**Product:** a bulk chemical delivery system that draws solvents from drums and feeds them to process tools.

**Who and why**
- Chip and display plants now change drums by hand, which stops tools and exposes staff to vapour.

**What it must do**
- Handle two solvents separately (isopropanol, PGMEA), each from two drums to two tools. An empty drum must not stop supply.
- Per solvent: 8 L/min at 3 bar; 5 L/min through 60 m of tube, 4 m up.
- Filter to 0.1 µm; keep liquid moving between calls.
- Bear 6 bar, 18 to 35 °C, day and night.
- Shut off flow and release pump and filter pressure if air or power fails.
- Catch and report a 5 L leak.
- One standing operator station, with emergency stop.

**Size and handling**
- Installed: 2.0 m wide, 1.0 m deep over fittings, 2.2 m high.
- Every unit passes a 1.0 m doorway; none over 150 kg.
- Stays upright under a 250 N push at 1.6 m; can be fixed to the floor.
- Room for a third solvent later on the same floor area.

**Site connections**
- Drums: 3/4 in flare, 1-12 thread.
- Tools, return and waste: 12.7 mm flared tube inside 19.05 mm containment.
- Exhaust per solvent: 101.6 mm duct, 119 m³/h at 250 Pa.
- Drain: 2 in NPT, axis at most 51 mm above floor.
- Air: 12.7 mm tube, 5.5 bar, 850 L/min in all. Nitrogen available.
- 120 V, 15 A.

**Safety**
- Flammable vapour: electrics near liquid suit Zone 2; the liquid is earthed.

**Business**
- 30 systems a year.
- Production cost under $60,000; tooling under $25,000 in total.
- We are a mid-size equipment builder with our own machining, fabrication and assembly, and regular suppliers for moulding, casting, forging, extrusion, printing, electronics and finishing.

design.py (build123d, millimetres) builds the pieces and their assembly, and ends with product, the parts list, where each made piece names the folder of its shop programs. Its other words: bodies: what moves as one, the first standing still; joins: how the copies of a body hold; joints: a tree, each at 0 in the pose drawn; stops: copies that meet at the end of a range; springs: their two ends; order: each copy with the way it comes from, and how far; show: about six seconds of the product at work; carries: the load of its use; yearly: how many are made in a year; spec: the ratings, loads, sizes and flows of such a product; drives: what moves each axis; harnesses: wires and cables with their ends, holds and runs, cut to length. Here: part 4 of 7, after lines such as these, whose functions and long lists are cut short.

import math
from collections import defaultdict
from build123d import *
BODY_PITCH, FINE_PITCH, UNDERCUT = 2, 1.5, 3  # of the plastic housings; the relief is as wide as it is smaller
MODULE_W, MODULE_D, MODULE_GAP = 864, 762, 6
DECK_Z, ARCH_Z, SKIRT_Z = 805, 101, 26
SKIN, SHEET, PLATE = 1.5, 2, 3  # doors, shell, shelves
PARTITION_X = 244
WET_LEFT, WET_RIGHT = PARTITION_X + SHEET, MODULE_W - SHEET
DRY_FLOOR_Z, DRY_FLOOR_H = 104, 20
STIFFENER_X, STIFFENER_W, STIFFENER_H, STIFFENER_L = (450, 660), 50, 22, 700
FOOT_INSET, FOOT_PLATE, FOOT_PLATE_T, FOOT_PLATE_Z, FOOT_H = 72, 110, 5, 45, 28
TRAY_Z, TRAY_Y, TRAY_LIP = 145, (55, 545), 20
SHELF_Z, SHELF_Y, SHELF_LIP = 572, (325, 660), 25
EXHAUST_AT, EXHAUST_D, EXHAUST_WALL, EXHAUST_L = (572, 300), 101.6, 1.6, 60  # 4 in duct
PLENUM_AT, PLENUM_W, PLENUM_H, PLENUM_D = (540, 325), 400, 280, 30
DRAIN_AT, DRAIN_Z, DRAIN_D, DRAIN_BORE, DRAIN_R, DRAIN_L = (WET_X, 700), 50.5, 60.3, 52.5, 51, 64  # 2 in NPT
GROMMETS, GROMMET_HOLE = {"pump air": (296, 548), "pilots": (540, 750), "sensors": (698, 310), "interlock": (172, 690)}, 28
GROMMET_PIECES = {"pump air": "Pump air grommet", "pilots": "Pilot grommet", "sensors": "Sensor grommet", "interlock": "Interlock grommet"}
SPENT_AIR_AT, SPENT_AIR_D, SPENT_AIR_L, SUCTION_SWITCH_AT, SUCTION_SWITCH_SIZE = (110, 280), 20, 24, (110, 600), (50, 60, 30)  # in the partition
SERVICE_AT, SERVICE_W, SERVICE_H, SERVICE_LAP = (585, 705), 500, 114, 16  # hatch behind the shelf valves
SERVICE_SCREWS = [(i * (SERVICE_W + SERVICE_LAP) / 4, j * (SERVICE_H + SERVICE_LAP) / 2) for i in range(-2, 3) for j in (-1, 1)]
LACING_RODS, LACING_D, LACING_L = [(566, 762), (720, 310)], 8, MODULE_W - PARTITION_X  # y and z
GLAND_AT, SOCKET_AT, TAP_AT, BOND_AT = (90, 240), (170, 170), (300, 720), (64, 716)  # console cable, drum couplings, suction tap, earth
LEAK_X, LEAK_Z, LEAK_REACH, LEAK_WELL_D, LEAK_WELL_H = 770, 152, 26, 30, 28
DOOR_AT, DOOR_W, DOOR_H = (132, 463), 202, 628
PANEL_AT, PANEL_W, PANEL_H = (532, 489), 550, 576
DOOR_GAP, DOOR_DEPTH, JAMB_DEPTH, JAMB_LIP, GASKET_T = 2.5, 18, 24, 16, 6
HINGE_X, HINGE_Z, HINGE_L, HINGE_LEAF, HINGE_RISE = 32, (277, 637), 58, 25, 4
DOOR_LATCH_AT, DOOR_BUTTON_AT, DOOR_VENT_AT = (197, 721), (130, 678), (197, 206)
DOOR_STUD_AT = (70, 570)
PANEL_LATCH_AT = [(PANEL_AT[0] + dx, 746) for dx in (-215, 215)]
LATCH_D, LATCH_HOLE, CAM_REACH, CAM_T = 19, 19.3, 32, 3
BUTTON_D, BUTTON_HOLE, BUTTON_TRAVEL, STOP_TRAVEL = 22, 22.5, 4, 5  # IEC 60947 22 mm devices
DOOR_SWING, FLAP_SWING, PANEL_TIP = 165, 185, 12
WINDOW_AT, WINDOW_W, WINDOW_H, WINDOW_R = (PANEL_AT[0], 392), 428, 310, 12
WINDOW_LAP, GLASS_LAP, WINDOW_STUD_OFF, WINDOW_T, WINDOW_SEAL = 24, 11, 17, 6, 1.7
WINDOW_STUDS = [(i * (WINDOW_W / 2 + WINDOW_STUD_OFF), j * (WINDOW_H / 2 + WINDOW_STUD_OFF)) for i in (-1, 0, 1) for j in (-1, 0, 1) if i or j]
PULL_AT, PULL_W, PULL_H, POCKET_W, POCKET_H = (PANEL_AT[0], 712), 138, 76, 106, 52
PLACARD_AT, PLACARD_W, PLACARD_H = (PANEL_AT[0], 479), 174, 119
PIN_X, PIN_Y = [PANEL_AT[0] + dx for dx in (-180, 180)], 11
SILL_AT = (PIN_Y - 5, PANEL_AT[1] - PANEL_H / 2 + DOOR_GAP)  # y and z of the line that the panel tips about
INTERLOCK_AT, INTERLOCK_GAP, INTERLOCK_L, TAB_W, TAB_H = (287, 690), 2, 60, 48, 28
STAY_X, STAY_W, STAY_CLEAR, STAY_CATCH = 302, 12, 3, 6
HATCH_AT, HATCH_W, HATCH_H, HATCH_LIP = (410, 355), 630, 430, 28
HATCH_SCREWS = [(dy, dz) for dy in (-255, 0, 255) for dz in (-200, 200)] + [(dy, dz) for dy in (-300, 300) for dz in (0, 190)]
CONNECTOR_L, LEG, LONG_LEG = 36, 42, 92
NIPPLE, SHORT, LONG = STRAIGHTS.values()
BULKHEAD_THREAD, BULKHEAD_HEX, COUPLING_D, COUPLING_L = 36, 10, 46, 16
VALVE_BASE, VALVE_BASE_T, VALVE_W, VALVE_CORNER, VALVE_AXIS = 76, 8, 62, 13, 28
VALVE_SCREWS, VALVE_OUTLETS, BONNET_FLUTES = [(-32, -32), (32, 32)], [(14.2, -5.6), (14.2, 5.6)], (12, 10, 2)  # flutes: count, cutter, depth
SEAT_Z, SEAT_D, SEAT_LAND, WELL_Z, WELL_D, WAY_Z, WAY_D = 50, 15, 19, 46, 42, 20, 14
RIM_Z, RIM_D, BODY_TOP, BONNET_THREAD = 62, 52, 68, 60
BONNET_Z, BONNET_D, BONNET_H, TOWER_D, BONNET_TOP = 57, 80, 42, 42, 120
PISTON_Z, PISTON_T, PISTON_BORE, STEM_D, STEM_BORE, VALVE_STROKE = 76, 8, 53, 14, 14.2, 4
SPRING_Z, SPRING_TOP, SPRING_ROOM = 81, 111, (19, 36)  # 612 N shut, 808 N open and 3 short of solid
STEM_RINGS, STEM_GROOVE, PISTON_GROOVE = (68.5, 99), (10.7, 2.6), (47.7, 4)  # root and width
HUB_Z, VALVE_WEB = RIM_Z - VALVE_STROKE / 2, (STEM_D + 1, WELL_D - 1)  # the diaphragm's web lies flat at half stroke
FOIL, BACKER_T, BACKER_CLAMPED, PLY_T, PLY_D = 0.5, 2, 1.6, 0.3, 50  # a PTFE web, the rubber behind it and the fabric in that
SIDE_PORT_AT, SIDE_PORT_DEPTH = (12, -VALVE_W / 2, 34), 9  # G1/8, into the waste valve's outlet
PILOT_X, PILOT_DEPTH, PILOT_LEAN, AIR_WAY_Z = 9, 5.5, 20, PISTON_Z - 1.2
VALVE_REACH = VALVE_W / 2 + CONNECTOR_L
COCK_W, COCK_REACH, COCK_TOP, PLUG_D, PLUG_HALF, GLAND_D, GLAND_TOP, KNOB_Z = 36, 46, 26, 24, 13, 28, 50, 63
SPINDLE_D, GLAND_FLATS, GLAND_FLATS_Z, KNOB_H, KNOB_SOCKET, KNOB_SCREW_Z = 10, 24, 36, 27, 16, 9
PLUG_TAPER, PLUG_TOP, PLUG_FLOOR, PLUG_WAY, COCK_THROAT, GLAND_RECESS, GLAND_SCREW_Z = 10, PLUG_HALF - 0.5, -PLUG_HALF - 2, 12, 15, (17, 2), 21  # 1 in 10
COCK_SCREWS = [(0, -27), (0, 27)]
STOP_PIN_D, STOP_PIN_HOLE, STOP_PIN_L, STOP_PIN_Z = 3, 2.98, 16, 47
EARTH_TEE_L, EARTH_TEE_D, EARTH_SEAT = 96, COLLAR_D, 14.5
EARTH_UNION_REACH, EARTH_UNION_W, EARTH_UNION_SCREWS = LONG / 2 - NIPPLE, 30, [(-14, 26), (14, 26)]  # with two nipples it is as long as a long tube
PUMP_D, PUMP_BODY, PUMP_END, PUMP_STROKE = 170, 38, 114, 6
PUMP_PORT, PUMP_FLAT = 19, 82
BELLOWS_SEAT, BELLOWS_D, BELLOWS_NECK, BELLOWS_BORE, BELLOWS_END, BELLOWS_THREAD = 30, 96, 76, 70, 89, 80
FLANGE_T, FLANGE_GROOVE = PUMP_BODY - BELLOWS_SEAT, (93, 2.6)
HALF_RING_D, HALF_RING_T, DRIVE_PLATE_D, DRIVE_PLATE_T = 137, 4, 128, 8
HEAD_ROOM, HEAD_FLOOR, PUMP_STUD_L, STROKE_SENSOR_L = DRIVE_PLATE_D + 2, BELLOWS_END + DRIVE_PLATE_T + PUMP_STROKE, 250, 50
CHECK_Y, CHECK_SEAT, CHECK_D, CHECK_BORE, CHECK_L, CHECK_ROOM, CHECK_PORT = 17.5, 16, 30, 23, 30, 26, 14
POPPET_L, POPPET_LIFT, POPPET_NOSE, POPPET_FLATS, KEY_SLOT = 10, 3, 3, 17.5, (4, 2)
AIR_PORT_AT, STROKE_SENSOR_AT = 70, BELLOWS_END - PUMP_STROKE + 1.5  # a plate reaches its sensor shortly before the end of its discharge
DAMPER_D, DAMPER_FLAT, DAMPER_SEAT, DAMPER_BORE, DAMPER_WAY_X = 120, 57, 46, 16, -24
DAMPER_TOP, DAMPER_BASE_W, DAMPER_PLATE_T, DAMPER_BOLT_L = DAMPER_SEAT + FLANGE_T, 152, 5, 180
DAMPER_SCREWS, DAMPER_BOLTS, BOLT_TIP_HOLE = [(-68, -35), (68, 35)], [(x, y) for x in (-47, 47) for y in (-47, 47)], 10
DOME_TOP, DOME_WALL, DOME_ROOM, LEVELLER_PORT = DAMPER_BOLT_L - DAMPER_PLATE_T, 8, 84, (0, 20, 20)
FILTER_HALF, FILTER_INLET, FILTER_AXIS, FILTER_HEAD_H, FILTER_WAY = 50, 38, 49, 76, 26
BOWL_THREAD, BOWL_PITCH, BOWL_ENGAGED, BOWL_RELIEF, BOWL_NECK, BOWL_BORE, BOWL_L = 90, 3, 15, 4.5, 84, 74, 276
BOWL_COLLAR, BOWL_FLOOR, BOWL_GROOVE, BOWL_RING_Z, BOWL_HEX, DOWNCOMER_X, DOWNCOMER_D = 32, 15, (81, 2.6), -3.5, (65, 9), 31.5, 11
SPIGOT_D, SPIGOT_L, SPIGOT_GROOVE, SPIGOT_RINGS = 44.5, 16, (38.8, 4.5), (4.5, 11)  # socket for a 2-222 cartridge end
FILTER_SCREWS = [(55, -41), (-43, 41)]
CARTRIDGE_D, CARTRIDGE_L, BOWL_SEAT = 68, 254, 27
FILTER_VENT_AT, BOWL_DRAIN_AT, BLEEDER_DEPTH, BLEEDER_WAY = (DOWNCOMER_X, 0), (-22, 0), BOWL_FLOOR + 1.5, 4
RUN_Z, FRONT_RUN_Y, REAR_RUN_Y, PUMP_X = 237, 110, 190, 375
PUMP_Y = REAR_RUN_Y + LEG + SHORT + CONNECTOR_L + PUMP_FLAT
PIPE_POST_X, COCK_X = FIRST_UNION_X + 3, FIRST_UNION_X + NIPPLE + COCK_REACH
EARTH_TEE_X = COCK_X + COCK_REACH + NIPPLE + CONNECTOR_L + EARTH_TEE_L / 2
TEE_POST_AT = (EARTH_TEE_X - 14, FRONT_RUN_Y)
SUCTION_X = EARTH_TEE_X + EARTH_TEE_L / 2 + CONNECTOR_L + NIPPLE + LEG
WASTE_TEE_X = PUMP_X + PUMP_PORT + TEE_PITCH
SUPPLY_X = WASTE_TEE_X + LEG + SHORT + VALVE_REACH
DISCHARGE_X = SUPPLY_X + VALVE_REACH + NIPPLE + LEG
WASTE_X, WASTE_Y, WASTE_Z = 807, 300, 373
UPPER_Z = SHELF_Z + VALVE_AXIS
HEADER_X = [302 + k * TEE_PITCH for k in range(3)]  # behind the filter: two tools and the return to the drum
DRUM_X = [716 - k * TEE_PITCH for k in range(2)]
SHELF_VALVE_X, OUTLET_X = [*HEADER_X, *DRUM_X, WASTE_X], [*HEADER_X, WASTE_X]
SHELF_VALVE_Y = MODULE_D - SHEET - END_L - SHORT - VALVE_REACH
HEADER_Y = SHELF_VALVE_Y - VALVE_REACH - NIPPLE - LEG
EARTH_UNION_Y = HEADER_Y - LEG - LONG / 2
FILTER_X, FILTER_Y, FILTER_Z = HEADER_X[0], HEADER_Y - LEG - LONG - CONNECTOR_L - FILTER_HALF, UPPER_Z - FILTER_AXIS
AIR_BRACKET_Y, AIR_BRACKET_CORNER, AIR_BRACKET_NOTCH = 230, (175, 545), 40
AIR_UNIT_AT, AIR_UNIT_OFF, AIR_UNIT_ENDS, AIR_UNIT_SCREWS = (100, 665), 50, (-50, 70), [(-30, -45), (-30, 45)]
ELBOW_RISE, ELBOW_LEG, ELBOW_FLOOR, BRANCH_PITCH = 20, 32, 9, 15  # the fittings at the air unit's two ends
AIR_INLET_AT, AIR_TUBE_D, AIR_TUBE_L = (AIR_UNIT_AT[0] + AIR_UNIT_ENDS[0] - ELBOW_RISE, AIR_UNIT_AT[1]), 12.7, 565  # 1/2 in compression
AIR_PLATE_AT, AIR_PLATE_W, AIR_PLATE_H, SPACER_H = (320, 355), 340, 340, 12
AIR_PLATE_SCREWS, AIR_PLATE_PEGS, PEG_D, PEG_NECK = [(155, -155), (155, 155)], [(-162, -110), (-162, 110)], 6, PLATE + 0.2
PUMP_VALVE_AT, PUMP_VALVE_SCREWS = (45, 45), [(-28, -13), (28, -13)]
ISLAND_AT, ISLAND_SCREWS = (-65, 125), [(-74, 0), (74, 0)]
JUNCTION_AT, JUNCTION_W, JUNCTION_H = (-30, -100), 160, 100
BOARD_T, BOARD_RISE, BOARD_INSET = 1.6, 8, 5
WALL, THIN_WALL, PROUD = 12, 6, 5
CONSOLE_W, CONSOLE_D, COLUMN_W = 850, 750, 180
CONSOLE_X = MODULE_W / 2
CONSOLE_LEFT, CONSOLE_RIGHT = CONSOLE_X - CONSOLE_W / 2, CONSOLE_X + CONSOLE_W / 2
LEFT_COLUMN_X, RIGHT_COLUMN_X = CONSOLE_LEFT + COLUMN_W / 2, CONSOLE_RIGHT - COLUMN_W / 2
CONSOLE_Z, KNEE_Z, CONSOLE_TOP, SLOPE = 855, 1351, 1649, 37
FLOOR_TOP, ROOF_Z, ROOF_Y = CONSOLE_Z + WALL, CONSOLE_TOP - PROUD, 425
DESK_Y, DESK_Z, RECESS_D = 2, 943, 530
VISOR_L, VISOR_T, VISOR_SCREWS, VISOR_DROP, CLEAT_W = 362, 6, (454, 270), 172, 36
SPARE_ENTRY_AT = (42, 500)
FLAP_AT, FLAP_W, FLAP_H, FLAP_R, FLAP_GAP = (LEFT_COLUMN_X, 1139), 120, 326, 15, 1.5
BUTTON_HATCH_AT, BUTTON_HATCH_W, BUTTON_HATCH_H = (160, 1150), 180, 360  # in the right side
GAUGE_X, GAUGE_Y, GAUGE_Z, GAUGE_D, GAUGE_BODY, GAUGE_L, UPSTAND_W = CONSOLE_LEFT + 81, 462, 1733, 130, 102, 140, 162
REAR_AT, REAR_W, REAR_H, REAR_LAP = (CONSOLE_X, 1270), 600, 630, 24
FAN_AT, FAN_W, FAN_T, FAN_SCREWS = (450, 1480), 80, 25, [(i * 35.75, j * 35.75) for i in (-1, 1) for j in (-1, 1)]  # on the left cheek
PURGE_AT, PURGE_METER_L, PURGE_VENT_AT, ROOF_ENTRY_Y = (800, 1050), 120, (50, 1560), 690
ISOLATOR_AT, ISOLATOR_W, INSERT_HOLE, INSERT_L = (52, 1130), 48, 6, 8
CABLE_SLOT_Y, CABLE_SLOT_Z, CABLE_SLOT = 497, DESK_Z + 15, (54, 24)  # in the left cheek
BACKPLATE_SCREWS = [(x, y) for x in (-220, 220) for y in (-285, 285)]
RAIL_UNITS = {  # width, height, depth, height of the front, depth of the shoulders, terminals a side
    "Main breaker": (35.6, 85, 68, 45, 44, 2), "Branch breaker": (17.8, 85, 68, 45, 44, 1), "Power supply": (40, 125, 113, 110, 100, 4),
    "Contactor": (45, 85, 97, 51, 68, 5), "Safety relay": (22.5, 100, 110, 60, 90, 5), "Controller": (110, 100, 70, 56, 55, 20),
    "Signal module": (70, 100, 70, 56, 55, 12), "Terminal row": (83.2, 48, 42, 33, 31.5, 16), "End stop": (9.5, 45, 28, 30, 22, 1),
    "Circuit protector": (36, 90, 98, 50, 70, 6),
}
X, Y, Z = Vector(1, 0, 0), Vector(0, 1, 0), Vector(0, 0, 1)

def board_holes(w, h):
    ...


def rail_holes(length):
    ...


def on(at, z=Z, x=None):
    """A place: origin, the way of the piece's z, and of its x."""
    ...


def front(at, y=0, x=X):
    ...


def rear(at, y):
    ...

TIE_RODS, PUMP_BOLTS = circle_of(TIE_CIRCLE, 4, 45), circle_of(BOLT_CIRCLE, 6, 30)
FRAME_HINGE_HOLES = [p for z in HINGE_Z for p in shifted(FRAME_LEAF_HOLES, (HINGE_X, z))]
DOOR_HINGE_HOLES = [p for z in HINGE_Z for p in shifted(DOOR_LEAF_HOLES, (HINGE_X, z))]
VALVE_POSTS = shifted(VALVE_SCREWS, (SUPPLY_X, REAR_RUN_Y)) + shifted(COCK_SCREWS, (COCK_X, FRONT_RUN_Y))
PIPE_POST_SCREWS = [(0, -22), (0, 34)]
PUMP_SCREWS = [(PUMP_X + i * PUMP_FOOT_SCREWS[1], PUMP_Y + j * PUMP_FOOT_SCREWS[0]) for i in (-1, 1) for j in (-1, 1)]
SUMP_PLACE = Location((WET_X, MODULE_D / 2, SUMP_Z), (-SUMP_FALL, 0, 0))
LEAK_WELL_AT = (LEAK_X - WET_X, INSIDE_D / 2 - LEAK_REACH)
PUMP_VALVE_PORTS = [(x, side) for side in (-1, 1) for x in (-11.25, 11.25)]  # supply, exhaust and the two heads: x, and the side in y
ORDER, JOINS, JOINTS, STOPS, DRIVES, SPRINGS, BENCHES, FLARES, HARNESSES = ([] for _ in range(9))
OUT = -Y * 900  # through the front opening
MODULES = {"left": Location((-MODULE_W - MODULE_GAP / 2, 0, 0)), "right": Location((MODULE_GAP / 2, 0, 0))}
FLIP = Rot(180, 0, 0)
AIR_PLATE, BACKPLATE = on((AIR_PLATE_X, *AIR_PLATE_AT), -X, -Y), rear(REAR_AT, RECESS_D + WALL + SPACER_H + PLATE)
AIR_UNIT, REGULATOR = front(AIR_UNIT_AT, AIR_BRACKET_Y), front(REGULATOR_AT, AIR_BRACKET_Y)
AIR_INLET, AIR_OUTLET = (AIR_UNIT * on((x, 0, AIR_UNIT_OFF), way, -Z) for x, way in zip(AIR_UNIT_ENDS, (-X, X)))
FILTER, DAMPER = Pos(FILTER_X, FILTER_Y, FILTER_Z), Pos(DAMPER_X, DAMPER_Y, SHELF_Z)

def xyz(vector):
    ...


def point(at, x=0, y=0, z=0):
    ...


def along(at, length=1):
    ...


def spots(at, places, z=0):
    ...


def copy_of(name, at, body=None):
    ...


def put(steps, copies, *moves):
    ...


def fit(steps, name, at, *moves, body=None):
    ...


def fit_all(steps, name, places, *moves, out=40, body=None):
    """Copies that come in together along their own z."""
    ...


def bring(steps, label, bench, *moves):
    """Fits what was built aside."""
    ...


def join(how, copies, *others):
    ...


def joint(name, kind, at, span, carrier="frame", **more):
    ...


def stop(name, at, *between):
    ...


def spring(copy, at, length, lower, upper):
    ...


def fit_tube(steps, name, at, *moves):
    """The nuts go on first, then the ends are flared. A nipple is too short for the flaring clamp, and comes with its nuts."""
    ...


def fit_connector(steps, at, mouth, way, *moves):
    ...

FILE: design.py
def fit_valve(steps, name, at, *moves):
    body = fit(bench := [], "Waste valve body" if "waste" in name else "Supply valve body" if "supply" in name else "Valve body", at)
    if "waste" in name:
        fit_all(bench, "Vent elbow", [at * on(SIDE_PORT_AT, -Y, Z)])
    for way in (X, -X):
        fit_connector(bench, at, way * (VALVE_W / 2) + Z * VALVE_AXIS, way)
    piston = fit(sealed := [], "Valve piston", at, body=name)
    fit_all(sealed, "Piston ring", [at * Pos(0, 0, PISTON_Z + PISTON_T / 2)], body=name)
    for z, out in zip(STEM_RINGS, (-20, 20)):
        fit_all(sealed, "Stem ring", [at * Pos(0, 0, z)], out=out, body=name)
    fit(actuator := [], "Valve cylinder", at)
    bring(actuator, "piston", sealed, Z * 50)
    seat, rim = at * Pos(0, 0, SPRING_Z), at * Pos(0, 0, RIM_Z)
    spring(fit(actuator, "Valve spring", seat, Z * 40), seat, SPRING_TOP - SPRING_Z, name, "frame")
    bonnet = fit(actuator, "Valve bonnet", at, Z * 70)
    ply = fit(cured := [], "Backer ply", rim)
    backer = join("overmould", fit(cured, "Valve backer", rim, Z * 30), ply)
    bring(actuator, "backer", cured, -Z * 30)
    diaphragm = fit(actuator, "Valve diaphragm", rim, -Z * 30, body=name)
    bring(bench, "actuator", actuator, Z * 40)
    fit(bench, "Pilot fitting", at * Pos(-PILOT_X, 0, BONNET_TOP), Z * 20)
    fit(bench, "Breather", at * Pos(PILOT_X, 0, BONNET_TOP), Z * 20)
    bring(steps, "valve", bench, *moves)
    joint(name, "slide", at * Pos(0, 0, PISTON_Z), [0, VALVE_STROKE])
    stop(name, 0, diaphragm, body)
    stop(name, VALVE_STROKE, piston, bonnet)
    for layer, rise in ((diaphragm, FOIL / 2), (backer, FOIL + BACKER_T / 2)):  # clamped at rim and hub, each flexes like a round leaf spring
        edge, hub = (xyz(point(at, d / 2, 0, z + rise)) for d, z in ((WELL_D + 5, RIM_Z), (STEM_D - 2, HUB_Z)))
        SPRINGS.append({"copy": layer, "from": ["frame", edge], "to": [name, hub]})
    DRIVES.append({"joint": name, "by": [bonnet, piston], "rated": 1040, "peak": 1040, "speed": 20})  # 5.5 bar on 1900 mm2


def screw_down(steps, places, pattern, *moves):
    fit_all(steps, "Base screw", [p for at in places for p in spots(at, pattern, VALVE_BASE_T)], *moves, OUT, out=160)


def fit_pump(steps, side, at, *moves):
    name, ends = f"{side} pump", (at, at * FLIP)
    body = fit(bench := [], "Pump body", at)
    for n, end in enumerate(ends):
        for kind, y in (("suction", -CHECK_Y), ("discharge", CHECK_Y)):
            check = f"{side} {kind} check {n + 1}"
            case = end * Pos(0, -y if n else y, CHECK_SEAT)
            seat = case if kind == "suction" else case * Pos(0, 0, CHECK_ROOM) * FLIP
            parts = [copy_of("Check poppet", seat, check), copy_of("Check spring", seat * Pos(0, 0, POPPET_L))]
            for part in parts if kind == "suction" else parts[::-1]:
                put(bench, [part], along(end, 50))
            cage, = fit_all(bench, "Check case", [case])
            spring(parts[1], seat * Pos(0, 0, POPPET_L), CHECK_ROOM - POPPET_L, check, "frame")
            joint(check, "slide", seat, [0, POPPET_LIFT], holds_by="load")
            stop(check, POPPET_LIFT, parts[0], cage if kind == "suction" else body)
    for rod in spots(at, TIE_RODS):
        fit(sealed := [], "Rod bush", rod)
        fit_all(sealed, "Bush ring", [rod], out=60)
        bring(bench, "rod bush", sealed, along(at, 100))
    for end in ends:
        seat = end * Pos(0, 0, BELLOWS_SEAT)
        spring(fit(sealed := [], "Bellows", seat, body=name), seat, BELLOWS_END - BELLOWS_SEAT, "frame", name)
        fit_all(sealed, "Flange ring", [seat * Pos(0, 0, FLANGE_T / 2)], out=-20)
        bring(bench, "bellows", sealed, along(end, 70))
        for turn in (0, 180):
            half = end * Pos(0, 0, PUMP_BODY) * Rot(0, 0, turn)
            fit(bench, "Half ring", half, point(half, y=100) - half.position)
    for rod in spots(at, TIE_RODS):
        fit(sealed := [], "Tie rod", rod, body=name)
        fit_all(sealed, "Rod ring", [rod], out=100, body=name)
        bring(bench, "tie rod", sealed, along(at, 180))
    for end in ends:
        plate = fit(bench, "Drive plate", end * Pos(0, 0, BELLOWS_END), along(end, 30), body=name)
        fit_all(bench, "Drive screw", spots(end, TIE_RODS, BELLOWS_END + DRIVE_PLATE_T), body=name)
        head = fit(closed := [], "Pump head", end)
        fit_all(closed, "Head ring", [end * Pos(0, 0, PUMP_BODY + 0.75)], out=-20)
        bring(bench, "pump head", closed, along(end, 80))
        stop(name, PUMP_STROKE if end is at else -PUMP_STROKE, plate, head)
        fit_all(bench, "Air elbow", [end * on((-PUMP_FLAT, 0, AIR_PORT_AT), -X, Y if end is at else -Y)])
        sensor = end * on((HEAD_ROOM / 2, 0, STROKE_SENSOR_AT), X)
        fit_all(bench, "Proximity sensor", [sensor])
        fit_all(bench, "Sensor nut", [end * on((PUMP_FLAT, 0, STROKE_SENSOR_AT), X)], out=50)
    fit_all(bench, "Pump stud", spots(at, PUMP_BOLTS, PUMP_STUD_L / 2), out=PUMP_STUD_L + 15)
    for end in (at, at * Rot(0, 180, 0)):
        fit_all(bench, "Pump foot", [end * Pos(0, 0, PUMP_END)], out=50)
        fit_all(bench, "Flange nut", [end * Pos(x, y, PUMP_END + PLATE * (k in (3, 5))) for k, (x, y) in enumerate(PUMP_BOLTS)])
    for z in (-PUMP_PORT, PUMP_PORT):
        fit_connector(bench, at, (-PUMP_FLAT, 0, z), -X)
    bring(steps, "pump", bench, *moves)
    joint(name, "slide", at, [-PUMP_STROKE, PUMP_STROKE])
    DRIVES.append({"joint": name, "by": [head, plate], "rated": 2700, "peak": 2700, "speed": 30})  # 5 bar on a mean diameter of 83


def fit_damper(steps, at, *moves):
    seat, top = at * Pos(0, 0, DAMPER_SEAT), at * Pos(0, 0, DOME_TOP)
    fit(bench := [], "Damper base", at)
    fit_all(bench, "Damper body", [at])
    fit_connector(bench, at, (-DAMPER_FLAT, 0, VALVE_AXIS), -X)
    fit_all(bench, "Damper backstop", [seat])
    fit(sealed := [], "Damper bellows", seat)
    for z in (3 * FLANGE_T / 2, FLANGE_T / 2):
        fit_all(sealed, "Flange ring", [seat * Pos(0, 0, z)], out=-20)
    bring(bench, "bellows", sealed, Z * 80)
    fit_all(bench, "Damper dome", [at], out=100)
    fit_all(bench, "Damper yoke", [top])
    fit_all(bench, "Damper bolt", spots(top, DAMPER_BOLTS, DAMPER_PLATE_T), out=DAMPER_BOLT_L + 20)
    fit_all(bench, "Levelling valve", [top], out=80)
    bring(steps, "damper", bench, *moves)
    fit_all(steps, "Plate screw", spots(at, DAMPER_SCREWS, DAMPER_PLATE_T), OUT, out=100)
    fit_connector(steps, at, Z * DAMPER_PLATE_T, -Z, OUT)


def fit_hand_valve(steps, name, at, *moves):
    fit(bench := [], "Hand valve body", at)
    for way in (X, -X):
        fit_all(bench, "Flare ring", [at * on(way * (COCK_W / 2), way)])
    plug = fit(sealed := [], "Hand valve plug", at, body=name)
    seal = fit(sealed, "Plug ring", at * Pos(0, 0, (PLUG_TOP + PLUG_HALF + GLAND_RECESS[1]) / 2), Z * 80, body=name)
    bring(bench, "plug", sealed, Z * 50)
    gland = fit(bench, "Hand valve gland", at, Z * 80)
    fit_all(bench, "Gland screw", [at * on((0, GLAND_D / 2 + 5, GLAND_SCREW_Z), Y)])
    pin, = join("press", fit_all(bench, "Stop pin", [at * on((-4.5, 0, STOP_PIN_Z), X)], body=name), plug)
    fit(bench, "Hand valve knob", at * Pos(0, 0, KNOB_Z), Z * 30, body=name)
    fit_all(bench, "Knob screw", [at * on((12, 0, KNOB_Z + KNOB_SCREW_Z), X)], body=name)
    bring(steps, "hand valve", bench, *moves)
    joint(name, "hinge", at, [0, 90], holds_by=[seal, gland])
    for angle in (0, 90):
        stop(name, angle, pin, gland)


def fit_latch(steps, name, carrier, at, housing, spindle, grip):
    pair = [copy_of(spindle, at, name), copy_of(housing, at, carrier)]
    put(steps, pair, along(at, 50))
    fit_all(steps, "Latch nut", [at * Pos(0, 0, -grip) * FLIP], body=carrier)
    joint(name, "hinge", at, [0, 90], carrier, holds_by=pair)


def fit_cam(steps, name, at, *moves):
    behind = at * Pos(0, 0, -JAMB_DEPTH - CAM_T)
    fit(steps, "Latch cam", behind, *moves, body=name)
    fit(steps, "Cam screw", behind * FLIP, *moves, body=name)


def fit_button(steps, name, carrier, at, kind, grip, travel, *moves):
    body = carrier if carrier != "frame" else None
    pair = [copy_of(f"{kind} cap", at, name), copy_of(f"{kind} body", at, body)]
    put(steps, pair, along(at, 70))
    fit_all(steps, "Ring nut", [at * Pos(0, 0, -grip) * FLIP], *moves, body=body)
    fit_all(steps, f"{kind} contacts", [at], *moves, out=-40, body=body)
    joint(name, "slide", at * FLIP, [0, travel], carrier, holds_by=pair)


def fit_isolator(steps, at, *moves):
    pair = [copy_of("Isolator handle", at, "isolator"), copy_of("Isolator front", at)]
    put(steps, pair, along(at, 70))
    fit_all(steps, "Ring nut", [at * Pos(0, 0, -WALL) * FLIP], *moves)
    fit_all(steps, "Isolator contacts", [at], *moves, out=-40)
    joint("isolator", "hinge", at, [0, 90], holds_by=pair)


def fit_board(steps, name, at, w, h):
    fit_all(steps, "Board standoff", spots(at, board_holes(w, h)))
    fit_all(steps, name, [at * Pos(0, 0, BOARD_RISE)])
    fit_all(steps, "Board screw", spots(at, board_holes(w, h), BOARD_RISE + BOARD_T))


def fit_rail(steps, name, at, length, groups):
    """Each group of units stands about its middle, between two end stops."""
    rail, = fit_all(steps, name, [at])
    fit_all(steps, "Rail screw", spots(at, rail_holes(length), 1))
    for middle, group in groups.items():
        units = ["End stop", *group, "End stop"]
        x = middle - sum(RAIL_UNITS[unit][0] for unit in units) / 2
        for unit in units:
            width = RAIL_UNITS[unit][0]
            copy = fit(steps, unit, at * Pos(x + width / 2, 0, 0), point(at, x=length + 100) - at.position)
            if unit == "End stop":
                join("clamp", copy, rail)
            x += width

def weld_cabinet(steps, side, m):
    """TIG welded, ground flush and passivated."""
    shell = fit(steps, "Front shell", m)
    join("weld", fit(steps, "Door jamb", m * front(DOOR_AT, JAMB_DEPTH), Y * 60, -Z * 800), shell)
    jamb = fit(bench := [], "Panel jamb", m * front(PANEL_AT, JAMB_DEPTH))
    join("weld", fit_all(bench, "Panel pin", spots(m, [(x, PIN_Y) for x in PIN_X], PANEL_AT[1] - PANEL_H / 2), -Y * 40), jamb)
    bring(steps, "panel jamb", bench, Y * 60, -Z * 800)
    join("weld", jamb, shell)
    deck = fit(bench := [], "Console deck" if side == "left" else "Deck", m * Pos(0, 0, DECK_Z))
    join("weld", fit_all(bench, "Deck stiffener", spots(m, [(x, MODULE_D / 2) for x in STIFFENER_X], DECK_Z - SHEET), out=-60), deck)
    bring(steps, "deck", bench, Z * 60)
    join("weld", deck, shell)
    partition = fit(bench := [], "Partition", m * on((PARTITION_X, 0, 0), X))
    for name, places in (("Plate boss", AIR_PLATE_SCREWS), ("Plate peg", AIR_PLATE_PEGS)):
        join("weld", fit_all(bench, name, spots(m * AIR_PLATE, places, -PLATE - SPACER_H)), partition)
    join("weld", fit_all(bench, "Spent air coupling", [m * SPENT_AIR]), partition)
    bring(steps, "partition", bench, -Z * 800)
    join("weld", partition, shell, deck)
    left = fit(bench := [], "Left wall", m * on((0, 0, 0), X))
    join("weld", fit(bench, "Side frame", m * on((SHEET, *HATCH_AT), X), X * 30), left)
    join("weld", fit_all(bench, "Earth stud", [m * EARTH_STUDS[0]]), left)
    bring(steps, "left wall", bench, -X * 60)
    join("weld", left, shell, deck)
    join("weld", fit(steps, "Air bracket", m * front((0, 0), AIR_BRACKET_Y), -OUT), left, deck)
    right = join("weld", fit(steps, "Right wall", m * on((WET_RIGHT, 0, 0), X), X * 60), shell, deck)
    join("weld", fit_all(steps, "Earth stud", [m * EARTH_STUDS[1]], -OUT), right)
    join("weld", fit(steps, "Filter bracket", m * Pos(FILTER_X, FILTER_Y, FILTER_Z), -OUT), partition)
    join("weld", fit(steps, "Valve shelf", m * Pos(0, 0, SHELF_Z), -OUT), partition, right)
    for y, z in LACING_RODS:
        join("weld", fit(steps, "Lacing rod", m * on((PARTITION_X, y, z), X), X * 700), partition, right)
    floor = join("weld", fit(steps, "Dry floor", m * Pos((PARTITION_X + SHEET) / 2, MODULE_D / 2, DRY_FLOOR_Z), -OUT), shell, left, partition)
    sump = fit(bench := [], "Sump", m * SUMP_PLACE)
    elbow = join("weld", fit(bench, "Drain elbow", m * Pos(*DRAIN_AT, DRAIN_Z), -Z * 30), sump)
    join("weld", fit(bench, "Drain nipple", m * on((DRAIN_AT[0], DRAIN_AT[1] + DRAIN_R + 6, DRAIN_Z), Y), Y * 40), elbow)
    join("weld", fit(bench, "Leak well", m * SUMP_PLACE * Pos(*LEAK_WELL_AT, SHEET), along(SUMP_PLACE, 60)), sump)
    bring(steps, "sump", bench, -OUT)
    join("weld", sump, shell, partition, right)
    shelf = fit(bench := [], "Pump tray", m * Pos(0, 0, TRAY_Z))
    join("weld", fit_all(bench, "Tray stud", spots(m, [*VALVE_POSTS, TEE_POST_AT], TRAY_Z)), shelf)
    bring(steps, "pump tray", bench, -OUT)
    join("weld", shelf, partition, right)
    back = fit(bench := [], "Back wall", m * Pos(0, MODULE_D, 0))
    join("weld", fit_all(bench, "Exhaust collar", [m * rear(EXHAUST_AT, MODULE_D)]), back)
    join("weld", fit(bench, "Exhaust plenum", m * rear(PLENUM_AT, MODULE_D - SHEET - PLENUM_D), -Y * 60), back)
    join("weld", fit_all(bench, "Port coupling", [m * rear((x, UPPER_Z), MODULE_D) for x in SHELF_VALVE_X], out=80), back)
    join("weld", fit(bench, "Leak bracket", m * Pos(LEAK_X, MODULE_D - SHEET, LEAK_Z), -Y * 60), back)
    join("weld", fit_all(bench, "Earth stud", [m * EARTH_STUDS[2]]), back)
    join("weld", fit_all(bench, "Service frame", [m * front(SERVICE_AT, MODULE_D - SHEET)]), back)
    join("weld", fit_all(bench, "Anchor lug", spots(m, [(x, MODULE_D) for x in (FOOT_INSET, MODULE_W - FOOT_INSET)], SKIRT_Z), out=-20), back)
    bring(steps, "back wall", bench, Y * 150)
    join("weld", back, deck, left, right, partition, floor, sump)
    for at, walls in zip(FEET, ((shell, left), (shell, right), (back, right), (back, left))):
        plate = fit(bench := [], "Foot plate", m * at * Pos(0, 0, FOOT_PLATE_Z))
        join("weld", fit_all(bench, "Weld nut", [m * at * Pos(0, 0, FOOT_PLATE_Z + FOOT_PLATE_T)]), plate)
        bring(steps, "foot plate", bench, -Z * 80)
        join("weld", plate, *walls)


FEET = [Location((x, y, 0), (0, 0, 90 * k)) for k, (x, y) in enumerate(
    [(FOOT_INSET, FOOT_INSET), (MODULE_W - FOOT_INSET, FOOT_INSET), (MODULE_W - FOOT_INSET, MODULE_D - FOOT_INSET), (FOOT_INSET, MODULE_D - FOOT_INSET)])]
EARTH_STUDS = [on((SHEET, 60, 680), X), on((WET_RIGHT, 140, 340), -X), rear(BOND_AT, MODULE_D)]  # dry bay, wet bay and outside
SPENT_AIR, SUCTION_SWITCH = on((PARTITION_X + SHEET / 2, *SPENT_AIR_AT), -X), on((PARTITION_X, *SUCTION_SWITCH_AT), -X)
BAY_MOUNTS = [on((SHEET, 62, 340), X, Z), on((SHEET, 62, 270), X, Z), on((PARTITION_X, 455, 670), -X, Z), on((PARTITION_X, 600, 225), -X, Y)]  # a bundle lies along a mount's x
DOOR_MOUNT = on((105, SKIN, 600), Y, Z)
BUTTON_HATCH, FAN = on((CONSOLE_RIGHT, *BUTTON_HATCH_AT), X), on((CONSOLE_LEFT + COLUMN_W - WALL, *FAN_AT), -X)
DOWN_MOUNTS, ACROSS_MOUNTS = [on((115, MODULE_D, z), Y, Z) for z in (660, 440)], [rear((x, 790), MODULE_D) for x in (560, 830)]
REAR_MOUNTS = {"left": DOWN_MOUNTS + ACROSS_MOUNTS, "right": DOWN_MOUNTS}
SADDLES = {
    "buttons": [on((CONSOLE_RIGHT - COLUMN_W + WALL, y, z), X, way) for y, z, way in ((140, 1075, Z), (140, 1185, Z), (140, 1270, Z), (220, 1350, Y), (450, 1350, Y))],
    "desk": [Pos(225, CABLE_SLOT_Y - 10, DESK_Z)],
    "fan": [on((CONSOLE_LEFT + COLUMN_W - WALL, FAN_AT[0], z), -X, Z) for z in (1340, 1200)],
    "gauge cable": [on((x, ROOF_ENTRY_Y, ROOF_Z - WALL), -Z) for x in (260, 540)],
    "gauge hose": [on((92, CONSOLE_D, z), Y, Z) for z in (1570, 1350, ISOLATOR_AT[1], 970)],
}
LUG_Z, LUG_TOP = 0.8, 1.8  # a ring terminal lies between a stud's flange and its nut


def pipe_wet_bay(steps, side, m):
    """Each part slides onto the flare before it: from the outlets back to the pump, then on to the drums."""
    def low(x, y, z_way, x_way=None):
        return m * on((x, y, RUN_Z), z_way, x_way)

    def high(x, y, z_way, x_way=None):
        return m * on((x, y, UPPER_Z), z_way, x_way)

    def shelf_valve(bench, name, x, flow, *moves):
        fit_valve(bench, f"{side} {name} valve", m * on((x, SHELF_VALVE_Y, SHELF_Z), Z, flow), *moves)

    def shelf_screws(xs, shift):
        screw_down(steps, [m * Pos(x, SHELF_VALVE_Y, SHELF_Z) for x in xs], VALVE_SCREWS, X * shift)

    fit(steps, "Leak sensor", m * Pos(LEAK_X, MODULE_D - SHEET - LEAK_REACH, LEAK_Z), Z * 100, -Y * 100, Z * 120, OUT)
    for use, (y, z) in GROMMETS.items():
        fit(steps, GROMMET_PIECES[use], m * on((PARTITION_X, y, z), X), X * 160, Z * ((680 if z > SHELF_Z else 450) - z), OUT)
    fit_all(steps, "Suction tap", [m * rear(TAP_AT, MODULE_D)])
    fit(steps, "Socket nut", m * front(TAP_AT, MODULE_D - SHEET), -Y * 40, X * 100, OUT)

    fit(bench := [], "Tee", high(HEADER_X[0], HEADER_Y, Y, X))
    fit_tube(bench, "Nipple tube", high(HEADER_X[0] + LEG, HEADER_Y, X), X * 50)
    fit(bench, "Tee", high(HEADER_X[1], HEADER_Y, X, Y), X * 50)
    fit_tube(bench, "Nipple tube", high(HEADER_X[1] + LEG, HEADER_Y, X), X * 50)
    fit(bench, "Elbow", high(HEADER_X[2], HEADER_Y, -X, Y), X * 50)
    for name, x in zip(("tool 1", "tool 2", "return"), HEADER_X):
        fit_tube(bench, "Nipple tube", high(x, HEADER_Y + LEG, Y), Y * 220)
        shelf_valve(bench, name, x, Y, Y * 200)
    bring(steps, "outlet valves", bench, Z * 5, X * 60, OUT)
    shelf_screws(HEADER_X, 60)

    union = high(FILTER_X, EARTH_UNION_Y, Z, Y)
    fit(bench := [], "Earthing union", union)
    for way in (-Y, Y):
        fit_tube(bench, "Nipple tube", high(FILTER_X, EARTH_UNION_Y + way.Y * EARTH_UNION_REACH, way), way * 50)
    bring(steps, "earthing union", bench, -Y * 30, X * 60, OUT)
    screw_down(steps, [union * Pos(0, 0, -VALVE_AXIS)], EARTH_UNION_SCREWS, X * 60)
    head = m * FILTER
    fit(bench := [], "Filter head", head)
    for x in (0, FILTER_INLET):
        fit_connector(bench, head, (x, FILTER_HALF, FILTER_AXIS), Y)
    fit_all(bench, "Vent valve", [head * Pos(*FILTER_VENT_AT, FILTER_HEAD_H)])
    fit_all(bench, "Line gauge", [head * front((0, FILTER_AXIS), -FILTER_HALF)])
    bring(steps, "filter head", bench, -Y * 30, X * 60, OUT)
    screw_down(steps, [head], FILTER_SCREWS, X * 60)
    fit_tube(steps, "Filter feed", m, Y * 30, Z * 60, X * 50, OUT)
    fit_damper(steps, m * DAMPER, X * 30, -Y * 200, -Z * 40, OUT)
    fit_tube(steps, "Discharge riser", m, -Z * 30, Vector(-60, -120, 0), Z * 60, OUT)

    fit_all(steps, "Valve post", spots(m, VALVE_POSTS, TRAY_Z), OUT, out=100)
    supply = m * Pos(SUPPLY_X, REAR_RUN_Y, RUN_Z - VALVE_AXIS)
    fit(bench := [], "Elbow", low(DISCHARGE_X, REAR_RUN_Y, Y, -X))
    fit_tube(bench, "Nipple tube", low(DISCHARGE_X - LEG, REAR_RUN_Y, -X), -X * 50)
    fit_valve(bench, f"{side} supply valve", supply, -X * 50)
    fit_tube(bench, "Short tube", low(SUPPLY_X - VALVE_REACH, REAR_RUN_Y, -X), -X * 50)
    fit(bench, "Tee", low(WASTE_TEE_X, REAR_RUN_Y, X, Y), -X * 50)
    fit_tube(bench, "Nipple tube", low(WASTE_TEE_X - LEG, REAR_RUN_Y, -X), -X * 50)
    fit(bench, "Elbow", low(PUMP_X + PUMP_PORT, REAR_RUN_Y, Y, X), -X * 50)
    fit_tube(bench, "Short tube", low(PUMP_X + PUMP_PORT, REAR_RUN_Y + LEG, Y), Y * 50)
    bring(steps, "rear run", bench, -Y * 30, Z * 40, -X * 50, OUT)
    screw_down(steps, [supply], VALVE_SCREWS)
    fit_pump(steps, side, low(PUMP_X, PUMP_Y, X, Y), Y * 30, X * 100, Z * 120, OUT)
    for row, way in enumerate((-Y, Y)):
        fit_all(steps, "Plate screw", spots(m, PUMP_SCREWS[row::2], TRAY_Z + PLATE), way * 30, Z * 200, OUT, out=20)

    fit_tube(steps, "Waste branch", m, Y * 30, Z * 40, -Y * 60, -X * 40, Z * 110, OUT)
    fit(steps, "Elbow", m * on((WASTE_X, WASTE_Y, WASTE_Z), Z, -X), X * 30, Z * 50, -X * 100, OUT)
    fit_tube(steps, "Waste riser", m, Z * 30, -X * 60, OUT)
    shelf_valve(steps, "waste", WASTE_X, Y, Y * 30, -X * 100, OUT)
    shelf_screws([WASTE_X], -100)

    post = m * Pos(PIPE_POST_X, FRONT_RUN_Y, TRAY_Z)
    fit(steps, "Pipe post", post, Z * 100, OUT)
    screw_down(steps, [post], PIPE_POST_SCREWS)
    fit(steps, "Tee post", m * Pos(*TEE_POST_AT, TRAY_Z), Z * 100, OUT)
    cock, tee = low(COCK_X, FRONT_RUN_Y, Z), low(EARTH_TEE_X, FRONT_RUN_Y, Z)
    fit(bench := [], "Long elbow", low(PUMP_X - PUMP_PORT, FRONT_RUN_Y, Y, X))
    fit_tube(bench, "Long tube", low(PUMP_X - PUMP_PORT, FRONT_RUN_Y + LEG, Y), Y * 50)
    fit_tube(bench, "Nipple tube", low(COCK_X - COCK_REACH, FRONT_RUN_Y, -X), X * 50)
    fit_hand_valve(bench, f"{side} hand valve", cock, X * 50)
    fit_tube(bench, "Nipple tube", low(COCK_X + COCK_REACH, FRONT_RUN_Y, X), X * 50)
    fit(earthed := [], "Earthing tee", tee)
    for way in (X, -X):
        fit_connector(earthed, tee, way * (EARTH_TEE_L / 2), way)
    fit_all(earthed, "Earthing gland", [tee * Pos(0, 0, EARTH_SEAT)])
    bring(bench, "earthing tee", earthed, X * 50)
    fit_tube(bench, "Nipple tube", low(SUCTION_X - LEG, FRONT_RUN_Y, -X), X * 50)
    fit(bench, "Elbow", low(SUCTION_X, FRONT_RUN_Y, Z, -X), X * 50)
    bring(steps, "front run", bench, -Y * 30, Z * 60, -X * 50, OUT)
    screw_down(steps, [cock * Pos(0, 0, -VALVE_AXIS)], COCK_SCREWS)
    fit_tube(steps, "Suction riser", m, Z * 30, -Y * 50, -X * 60, OUT)

    fit(bench := [], "Tee", high(DRUM_X[0], HEADER_Y, Y, -X))
    fit_tube(bench, "Nipple tube", high(DRUM_X[0] - LEG, HEADER_Y, -X), -X * 50)
    fit(bench, "Elbow", high(DRUM_X[1], HEADER_Y, X, Y), -X * 50)
    for name, x in zip(("drum 1", "drum 2"), DRUM_X):
        fit_tube(bench, "Nipple tube", high(x, HEADER_Y + LEG, Y), Y * 220)
        shelf_valve(bench, name, x, -Y, Y * 200)
    bring(steps, "drum valves", bench, Y * 30, Z * 46, X * 6, OUT)
    shelf_screws(DRUM_X, 10)

    for x in SHELF_VALVE_X:
        tube = fit_tube(steps, "Short tube", high(x, SHELF_VALVE_Y + VALVE_REACH, Y), Y * 220)
        port = m * rear((x, UPPER_Z), MODULE_D + COUPLING_L)
        fit_all(steps, "Outlet bulkhead" if x in OUTLET_X else "Drum bulkhead", [port], out=120)
        if x in OUTLET_X:
            fit_all(steps, "Sleeve ring", [port * Pos(0, 0, BULKHEAD_HEX + UNDERCUT / 2)], out=100)
            fit_all(steps, "Containment sleeve", [port * Pos(0, 0, BULKHEAD_HEX)], out=120)
        if x in DRUM_X:
            join("clamp", fit(steps, "Drum sensor", high(x, SHELF_VALVE_Y + VALVE_REACH + SHORT / 2, Z), Z * 120, OUT), tube)
    seat = head * Pos(0, 0, BOWL_SEAT)
    fit(bench := [], "Filter bowl", seat)
    fit_all(bench, "Bowl ring", [seat * Pos(0, 0, BOWL_RING_Z)])
    put(bench, [copy_of("Filter cartridge", seat), *(copy_of("Cartridge ring", seat * Pos(0, 0, z)) for z in SPIGOT_RINGS)], Z * 300)
    bring(steps, "filter bowl", bench, -Z * 48, X * 85, OUT)
    fit_all(steps, "Bleed valve", [seat * Pos(*BOWL_DRAIN_AT, -BOWL_L) * FLIP], X * 60, OUT, out=18)


def fit_dry_bay(steps, m):
    plate = m * AIR_PLATE
    fit(bench := [], "Air plate", plate)
    fit_board(bench, "Junction board", plate * Pos(*JUNCTION_AT), JUNCTION_W, JUNCTION_H)
    valve = plate * Pos(*PUMP_VALVE_AT)
    fit(ported := [], "Pump valve", valve)
    for name, (x, way) in zip(("Pump throttle", "Air fitting", "Air elbow", "Air elbow"), PUMP_VALVE_PORTS):
        fit_all(ported, name, [valve * on((x, way * 17.5, 11), Y * way, Z)])
    bring(bench, "pump valve", ported, -X * 80)
    fit_all(bench, "Valve screw", spots(valve, PUMP_VALVE_SCREWS, 22), out=80)
    fit_all(bench, "Pilot island", [island := plate * Pos(*ISLAND_AT)], out=130)
    fit_all(bench, "Plate screw", spots(island, ISLAND_SCREWS, PLATE), out=130)
    fit(fitted := [], "Air unit", m * AIR_UNIT)
    ferrule, = fit_all(fitted, "Inlet fitting", [m * AIR_INLET], out=60)
    bring(steps, "air unit", fitted, -Y * 30, Vector(35, 0, -20), OUT)
    fit_all(steps, "Plate screw", spots(m * AIR_UNIT, AIR_UNIT_SCREWS, PLATE), OUT)
    fit_all(steps, "Air branch", [m * AIR_OUTLET], OUT, out=12)
    fit_all(steps, "Pump regulator", [m * REGULATOR], Vector(30, 0, -150), OUT, out=-60)
    fit_all(steps, "Regulator nut", [m * REGULATOR], OUT)
    for name, (x, z) in (("Cable gland", GLAND_AT), ("Air bulkhead", AIR_INLET_AT)):
        to_door = Vector(70 - x, 0, 300 - z), OUT
        fit_all(steps, name, [m * rear((x, z), MODULE_D)], out=150)
        fit(steps, "Gland nut", m * front((x, z), MODULE_D - SHEET), -Y * 40, *to_door)
    nut = fit(steps, "Tube nut", m * front(AIR_INLET_AT, MODULE_D - 16), -Y * 30, *to_door)
    join("crimp", fit_all(steps, "Air pipe", [m * AIR_INLET * on((ELBOW_FLOOR, 0, ELBOW_RISE), X)], out=AIR_TUBE_L + 60), ferrule, nut)
    bring(steps, "air plate", bench, -Y * 15, -X * 25, -Z * 12, OUT)
    fit_all(steps, "Plate screw", spots(plate, AIR_PLATE_SCREWS), OUT)
    fit_all(steps, "Air elbow", [m * SPENT_AIR * Pos(0, 0, SPENT_AIR_L / 2)], OUT, out=60)
    fit_all(steps, "Silencer", [m * SPENT_AIR * Pos(0, 0, -SPENT_AIR_L / 2) * FLIP], OUT, out=30)
    fit_all(steps, "Suction switch", [m * SUCTION_SWITCH], OUT, out=60)
    fit_all(steps, "Socket nut", [m * SUCTION_SWITCH * Pos(0, 0, -SHEET) * FLIP], -Y * 50, X * 30, OUT, out=15)
    fit_all(steps, "Coupling socket", [m * rear(SOCKET_AT, MODULE_D)])
    fit(steps, "Socket nut", m * front(SOCKET_AT, MODULE_D - SHEET), -Y * 40, Vector(-100, 0, 30), OUT)
    for at, wall in zip(BAY_MOUNTS, ("Left wall", "Left wall", "Partition", "Partition")):
        join("glue", fit_all(steps, "Tie mount", [m * at], Z * (300 - at.position.Z), OUT, out=110), last(wall))


def hang_door(steps, side, m):
    name = f"{side} door"
    n = list(MODULES).index(side) + 1
    join("glue", fit(steps, "Door gasket", m * front(DOOR_AT, JAMB_DEPTH - SHEET), -Y * 60), f"Door jamb-{n}")
    join("press", fit_all(steps, "Clinch nut", [m * rear(at, SHEET) for at in FRAME_HINGE_HOLES], X * 100, OUT), f"Front shell-{n}")
    door = fit(bench := [], "Door", m * front(DOOR_AT), body=name)
    join("weld", fit_all(bench, "Earth stud", [m * rear(DOOR_STUD_AT, SKIN)], body=name), door)
    fit_all(bench, "Flange nut", [m * rear(DOOR_STUD_AT, SKIN + LUG_TOP)], body=name)
    join("glue", fit_all(bench, "Tie mount", [m * DOOR_MOUNT], body=name), door)
    join("press", fit_all(bench, "Clinch nut", [m * rear(at, SKIN) for at in DOOR_HINGE_HOLES], body=name), door)
    fit_all(bench, "Vent plug", [m * front(DOOR_VENT_AT)], body=name)
    fit_all(bench, "Vent nut", [m * rear(DOOR_VENT_AT, SKIN)], body=name)
    fit_latch(bench, f"{name} latch", name, m * front(DOOR_LATCH_AT), "Latch housing", "Wing spindle", SKIN)
    fit_button(bench, f"{side} drum button", name, m * front(DOOR_BUTTON_AT), "Blue button", SKIN, BUTTON_TRAVEL)
    bring(steps, "door", bench, -Y * 100)
    for z in HINGE_Z:
        at = m * front((HINGE_X, z))
        put(steps, [copy_of("Hinge frame leaf", at), copy_of("Hinge door leaf", at, name)], -Y * 50)
    for places, body in ((FRAME_HINGE_HOLES, None), (DOOR_HINGE_HOLES, name)):
        fit_all(steps, "Sheet screw", [m * front(at, -SKIN) for at in places], body=body)
    fit_cam(steps, f"{name} latch", m * front(DOOR_LATCH_AT), Y * 45, -Z * 300, -X * 130, Y * 135, -X * 150)
    joint(name, "hinge", m * on((HINGE_X, -HINGE_RISE, DOOR_AT[1]), -Z), [0, DOOR_SWING], after={f"{name} latch": 90}, holds_by="hand")


def hang_panel(steps, side, m):
    name = f"{side} panel"
    n = list(MODULES).index(side) + 1
    fit(bench := [], "Interlock sensor", m * rear(INTERLOCK_AT, SKIN + INTERLOCK_GAP))
    fit_all(bench, "Interlock nut", [m * rear(INTERLOCK_AT, JAMB_DEPTH)])
    bring(steps, "interlock", bench, Y * 30, X * 60, OUT)
    fit_all(steps, "Interlock nut", [m * front(INTERLOCK_AT, JAMB_DEPTH - SHEET)], out=60)
    join("glue", fit(steps, "Panel gasket", m * front(PANEL_AT, JAMB_DEPTH - SHEET), -Y * 60), f"Panel jamb-{n}")
    panel = fit(bench := [], "Access panel", m * front(PANEL_AT), body=name)
    window = m * rear(WINDOW_AT, SKIN)
    join("weld", fit_all(bench, "Window stud", spots(window, WINDOW_STUDS), body=name), panel)
    join("weld", fit(bench, "Panel stay", m * on((STAY_X, *SILL_AT), X), Y * 40, body=name), panel)
    fit_all(bench, "Window gasket", [window], body=name)
    fit_all(bench, "Window spacer", [window * Pos(0, 0, WINDOW_SEAL)], body=name)
    pane, = fit_all(bench, "Window", [window * Pos(0, 0, WINDOW_SEAL)], body=name)
    fit_all(bench, "Window gasket", [window * Pos(0, 0, WINDOW_SEAL + WINDOW_T)], body=name)
    fit_all(bench, "Window frame", [window * Pos(0, 0, 2 * WINDOW_SEAL + WINDOW_T)], body=name)
    fit_all(bench, "Window nut", spots(window, WINDOW_STUDS, 2 * WINDOW_SEAL + WINDOW_T + SKIN), body=name)
    join("glue", fit_all(bench, "Warning sign", [m * front(PLACARD_AT, SKIN + WINDOW_SEAL)], body=name), pane)
    join("glue", fit_all(bench, "Panel tag", [m * front((PANEL_AT[0], 761))], body=name), panel)
    latches = {f"{name} latch {k + 1}": at for k, at in enumerate(PANEL_LATCH_AT)}
    for latch, at in latches.items():
        fit_latch(bench, latch, name, m * front(at, x=Z), "Latch housing", "Slotted spindle", SKIN)
    sill = m * on((PANEL_AT[0], *SILL_AT), X)
    bring(steps, "access panel", bench, Z * 12, -Y * 120)
    steps[-1]["turn"] = {"at": xyz(sill.position), "axis": [1, 0, 0], "angle": 8}
    for latch, at in latches.items():  # the cams are set through the pull's opening
        fit_cam(steps, latch, m * front(at, x=Z), Y * 20, Vector(PULL_AT[0] - at[0], 0, PULL_AT[1] - at[1] - 11), -Y * 120)
    join("snap", fit_all(steps, "Pull", [m * front(PULL_AT)], out=60, body=name), panel)
    join("glue", fit_all(steps, "Name tag", [m * front((PANEL_AT[0], 791))]), f"Front shell-{n}")
    joint(name, "hinge", sill, [0, PANEL_TIP], after=dict.fromkeys(latches, 90), lifts_off=True, holds_by="hand")
    stop(name, PANEL_TIP, last("Panel stay"), last("Panel jamb"))


def build_module(side, m):
    weld_cabinet(steps := [], side, m)
    for at in FEET:
        put(bench := [], [copy_of("Foot stud", m * at), copy_of("Foot base", m * at)])
        fit_all(bench, "Lock nut", [m * at * Pos(0, 0, FOOT_PLATE_Z - 6)], out=60)
        bring(steps, "foot", bench, -Z * 100)
    if side == "left":
        fit_all(steps, "Blanking plug", [entry := m * Pos(*SPARE_ENTRY_AT, DECK_Z)])
        fit_all(steps, "Gland nut", [entry * Pos(0, 0, -SHEET) * FLIP], Vector(28, 0, -450), OUT)
    pipe_wet_bay(steps, side, m)
    fit_dry_bay(steps, m)
    for stud, way in zip(EARTH_STUDS, (OUT, OUT, -OUT)):
        fit_all(steps, "Flange nut", [m * stud * Pos(0, 0, LUG_TOP)], way, out=110)
    hang_door(steps, side, m)
    hang_panel(steps, side, m)
    wire_module(side, m)
    if side == "right":  # the left one stays open for the console's nuts
        close_module(steps, m)
    return steps


def close_module(steps, m):
    hatch = m * on((SHEET, *HATCH_AT), -X, -Y)
    fit_all(steps, "Side panel", [hatch])
    fit_all(steps, "Sheet screw", spots(hatch, HATCH_SCREWS, SHEET))
    fit_all(steps, "Service gasket", [hatch := m * rear(SERVICE_AT, MODULE_D)], out=120)
    fit_all(steps, "Service cover", [hatch * Pos(0, 0, WINDOW_SEAL)], out=120)
    fit_all(steps, "Service screw", spots(hatch, SERVICE_SCREWS, WINDOW_SEAL + SHEET), out=120)


def weld_console(steps, m, visor):
    """Flame-retardant polypropylene sheet, hot-gas welded with rod of the same grade."""
    def upright(x):
        return m * on((x, 0, 0), X)

    def saddles(sheet, use, *moves):
        join("weld", fit_all(steps, "Tie saddle", [m * at for at in SADDLES[use]], *moves), sheet)

    floor = fit(steps, "Console floor", m * Pos(0, 0, CONSOLE_Z))
    wall = fit(bench := [], "Recess back", m * front((CONSOLE_X, 0), RECESS_D + WALL))
    join("weld", fit_all(bench, "Backplate boss", spots(m * rear(REAR_AT, RECESS_D + WALL), BACKPLATE_SCREWS)), wall)
    bring(steps, "recess back", bench, Z * 60)
    join("weld", wall, floor)
    desk = fit(bench := [], "Desk", m * Pos(0, 0, DESK_Z - WALL))
    cheeks = [fit(bench, "Left cheek", upright(CONSOLE_LEFT + COLUMN_W - WALL), -X * 60), fit(bench, "Cheek", upright(CONSOLE_RIGHT - COLUMN_W), X * 60)]
    apron = join("weld", fit(bench, "Apron", m * front((CONSOLE_X, CONSOLE_Z), PROUD), -Y * 60), floor, *cheeks)
    bring(steps, "recess", bench, -Y * 600)
    join("weld", cheeks, floor, wall)
    join("weld", desk, apron, wall, *cheeks)
    bulkhead = join("weld", fit(steps, "Column back", m * front((0, 0), RECESS_D + WALL), -X * 200), floor, cheeks[0])
    saddles(cheeks[0], "fan")
    saddles(cheeks[1], "buttons")
    saddles(desk, "desk")
    for cheek, turn in zip(cheeks, (180, 0)):
        join("weld", fit_all(steps, "Visor cleat", [visor * Rot(0, 0, turn) * Pos(VISOR_SCREWS[0] / 2, 0, -VISOR_T)], out=300), cheek)
    left = fit(bench := [], "Left column front", m * Pos(LEFT_COLUMN_X, 0, 0))
    join("weld", fit(bench, "Door stop", m * front((FLAP_AT[0] + FLAP_W / 2 - 1, FLAP_AT[1]), PROUD + WALL), Y * 500), left)
    bring(steps, "column front", bench, -Y * 500)
    fronts = [left, fit(steps, "Right column front", m * Pos(RIGHT_COLUMN_X, 0, 0), -Y * 500)]
    back = join("weld", fit(steps, "Console back", m * front((0, 0), CONSOLE_D), Y * 60), floor)
    roof = join("weld", fit(steps, "Console roof", m * Pos(0, 0, ROOF_Z - WALL), Z * 60), back, wall, bulkhead, *cheeks, *fronts)
    saddles(back, "gauge hose")
    saddles(roof, "gauge cable", -X * 700)
    sides = [fit(steps, "Console left side", upright(CONSOLE_LEFT), -X * 60), fit(steps, "Console right side", upright(CONSOLE_RIGHT - WALL), X * 60)]
    join("weld", sides, floor, roof, back)
    join("weld", bulkhead, sides[0])
    for face, cheek, side in zip(fronts, cheeks, sides):
        join("weld", face, cheek, side, floor)
    join("weld", fit(steps, "Upstand", m * front((GAUGE_X, GAUGE_Z), GAUGE_Y), Z * 60), roof, sides[0])
    return desk
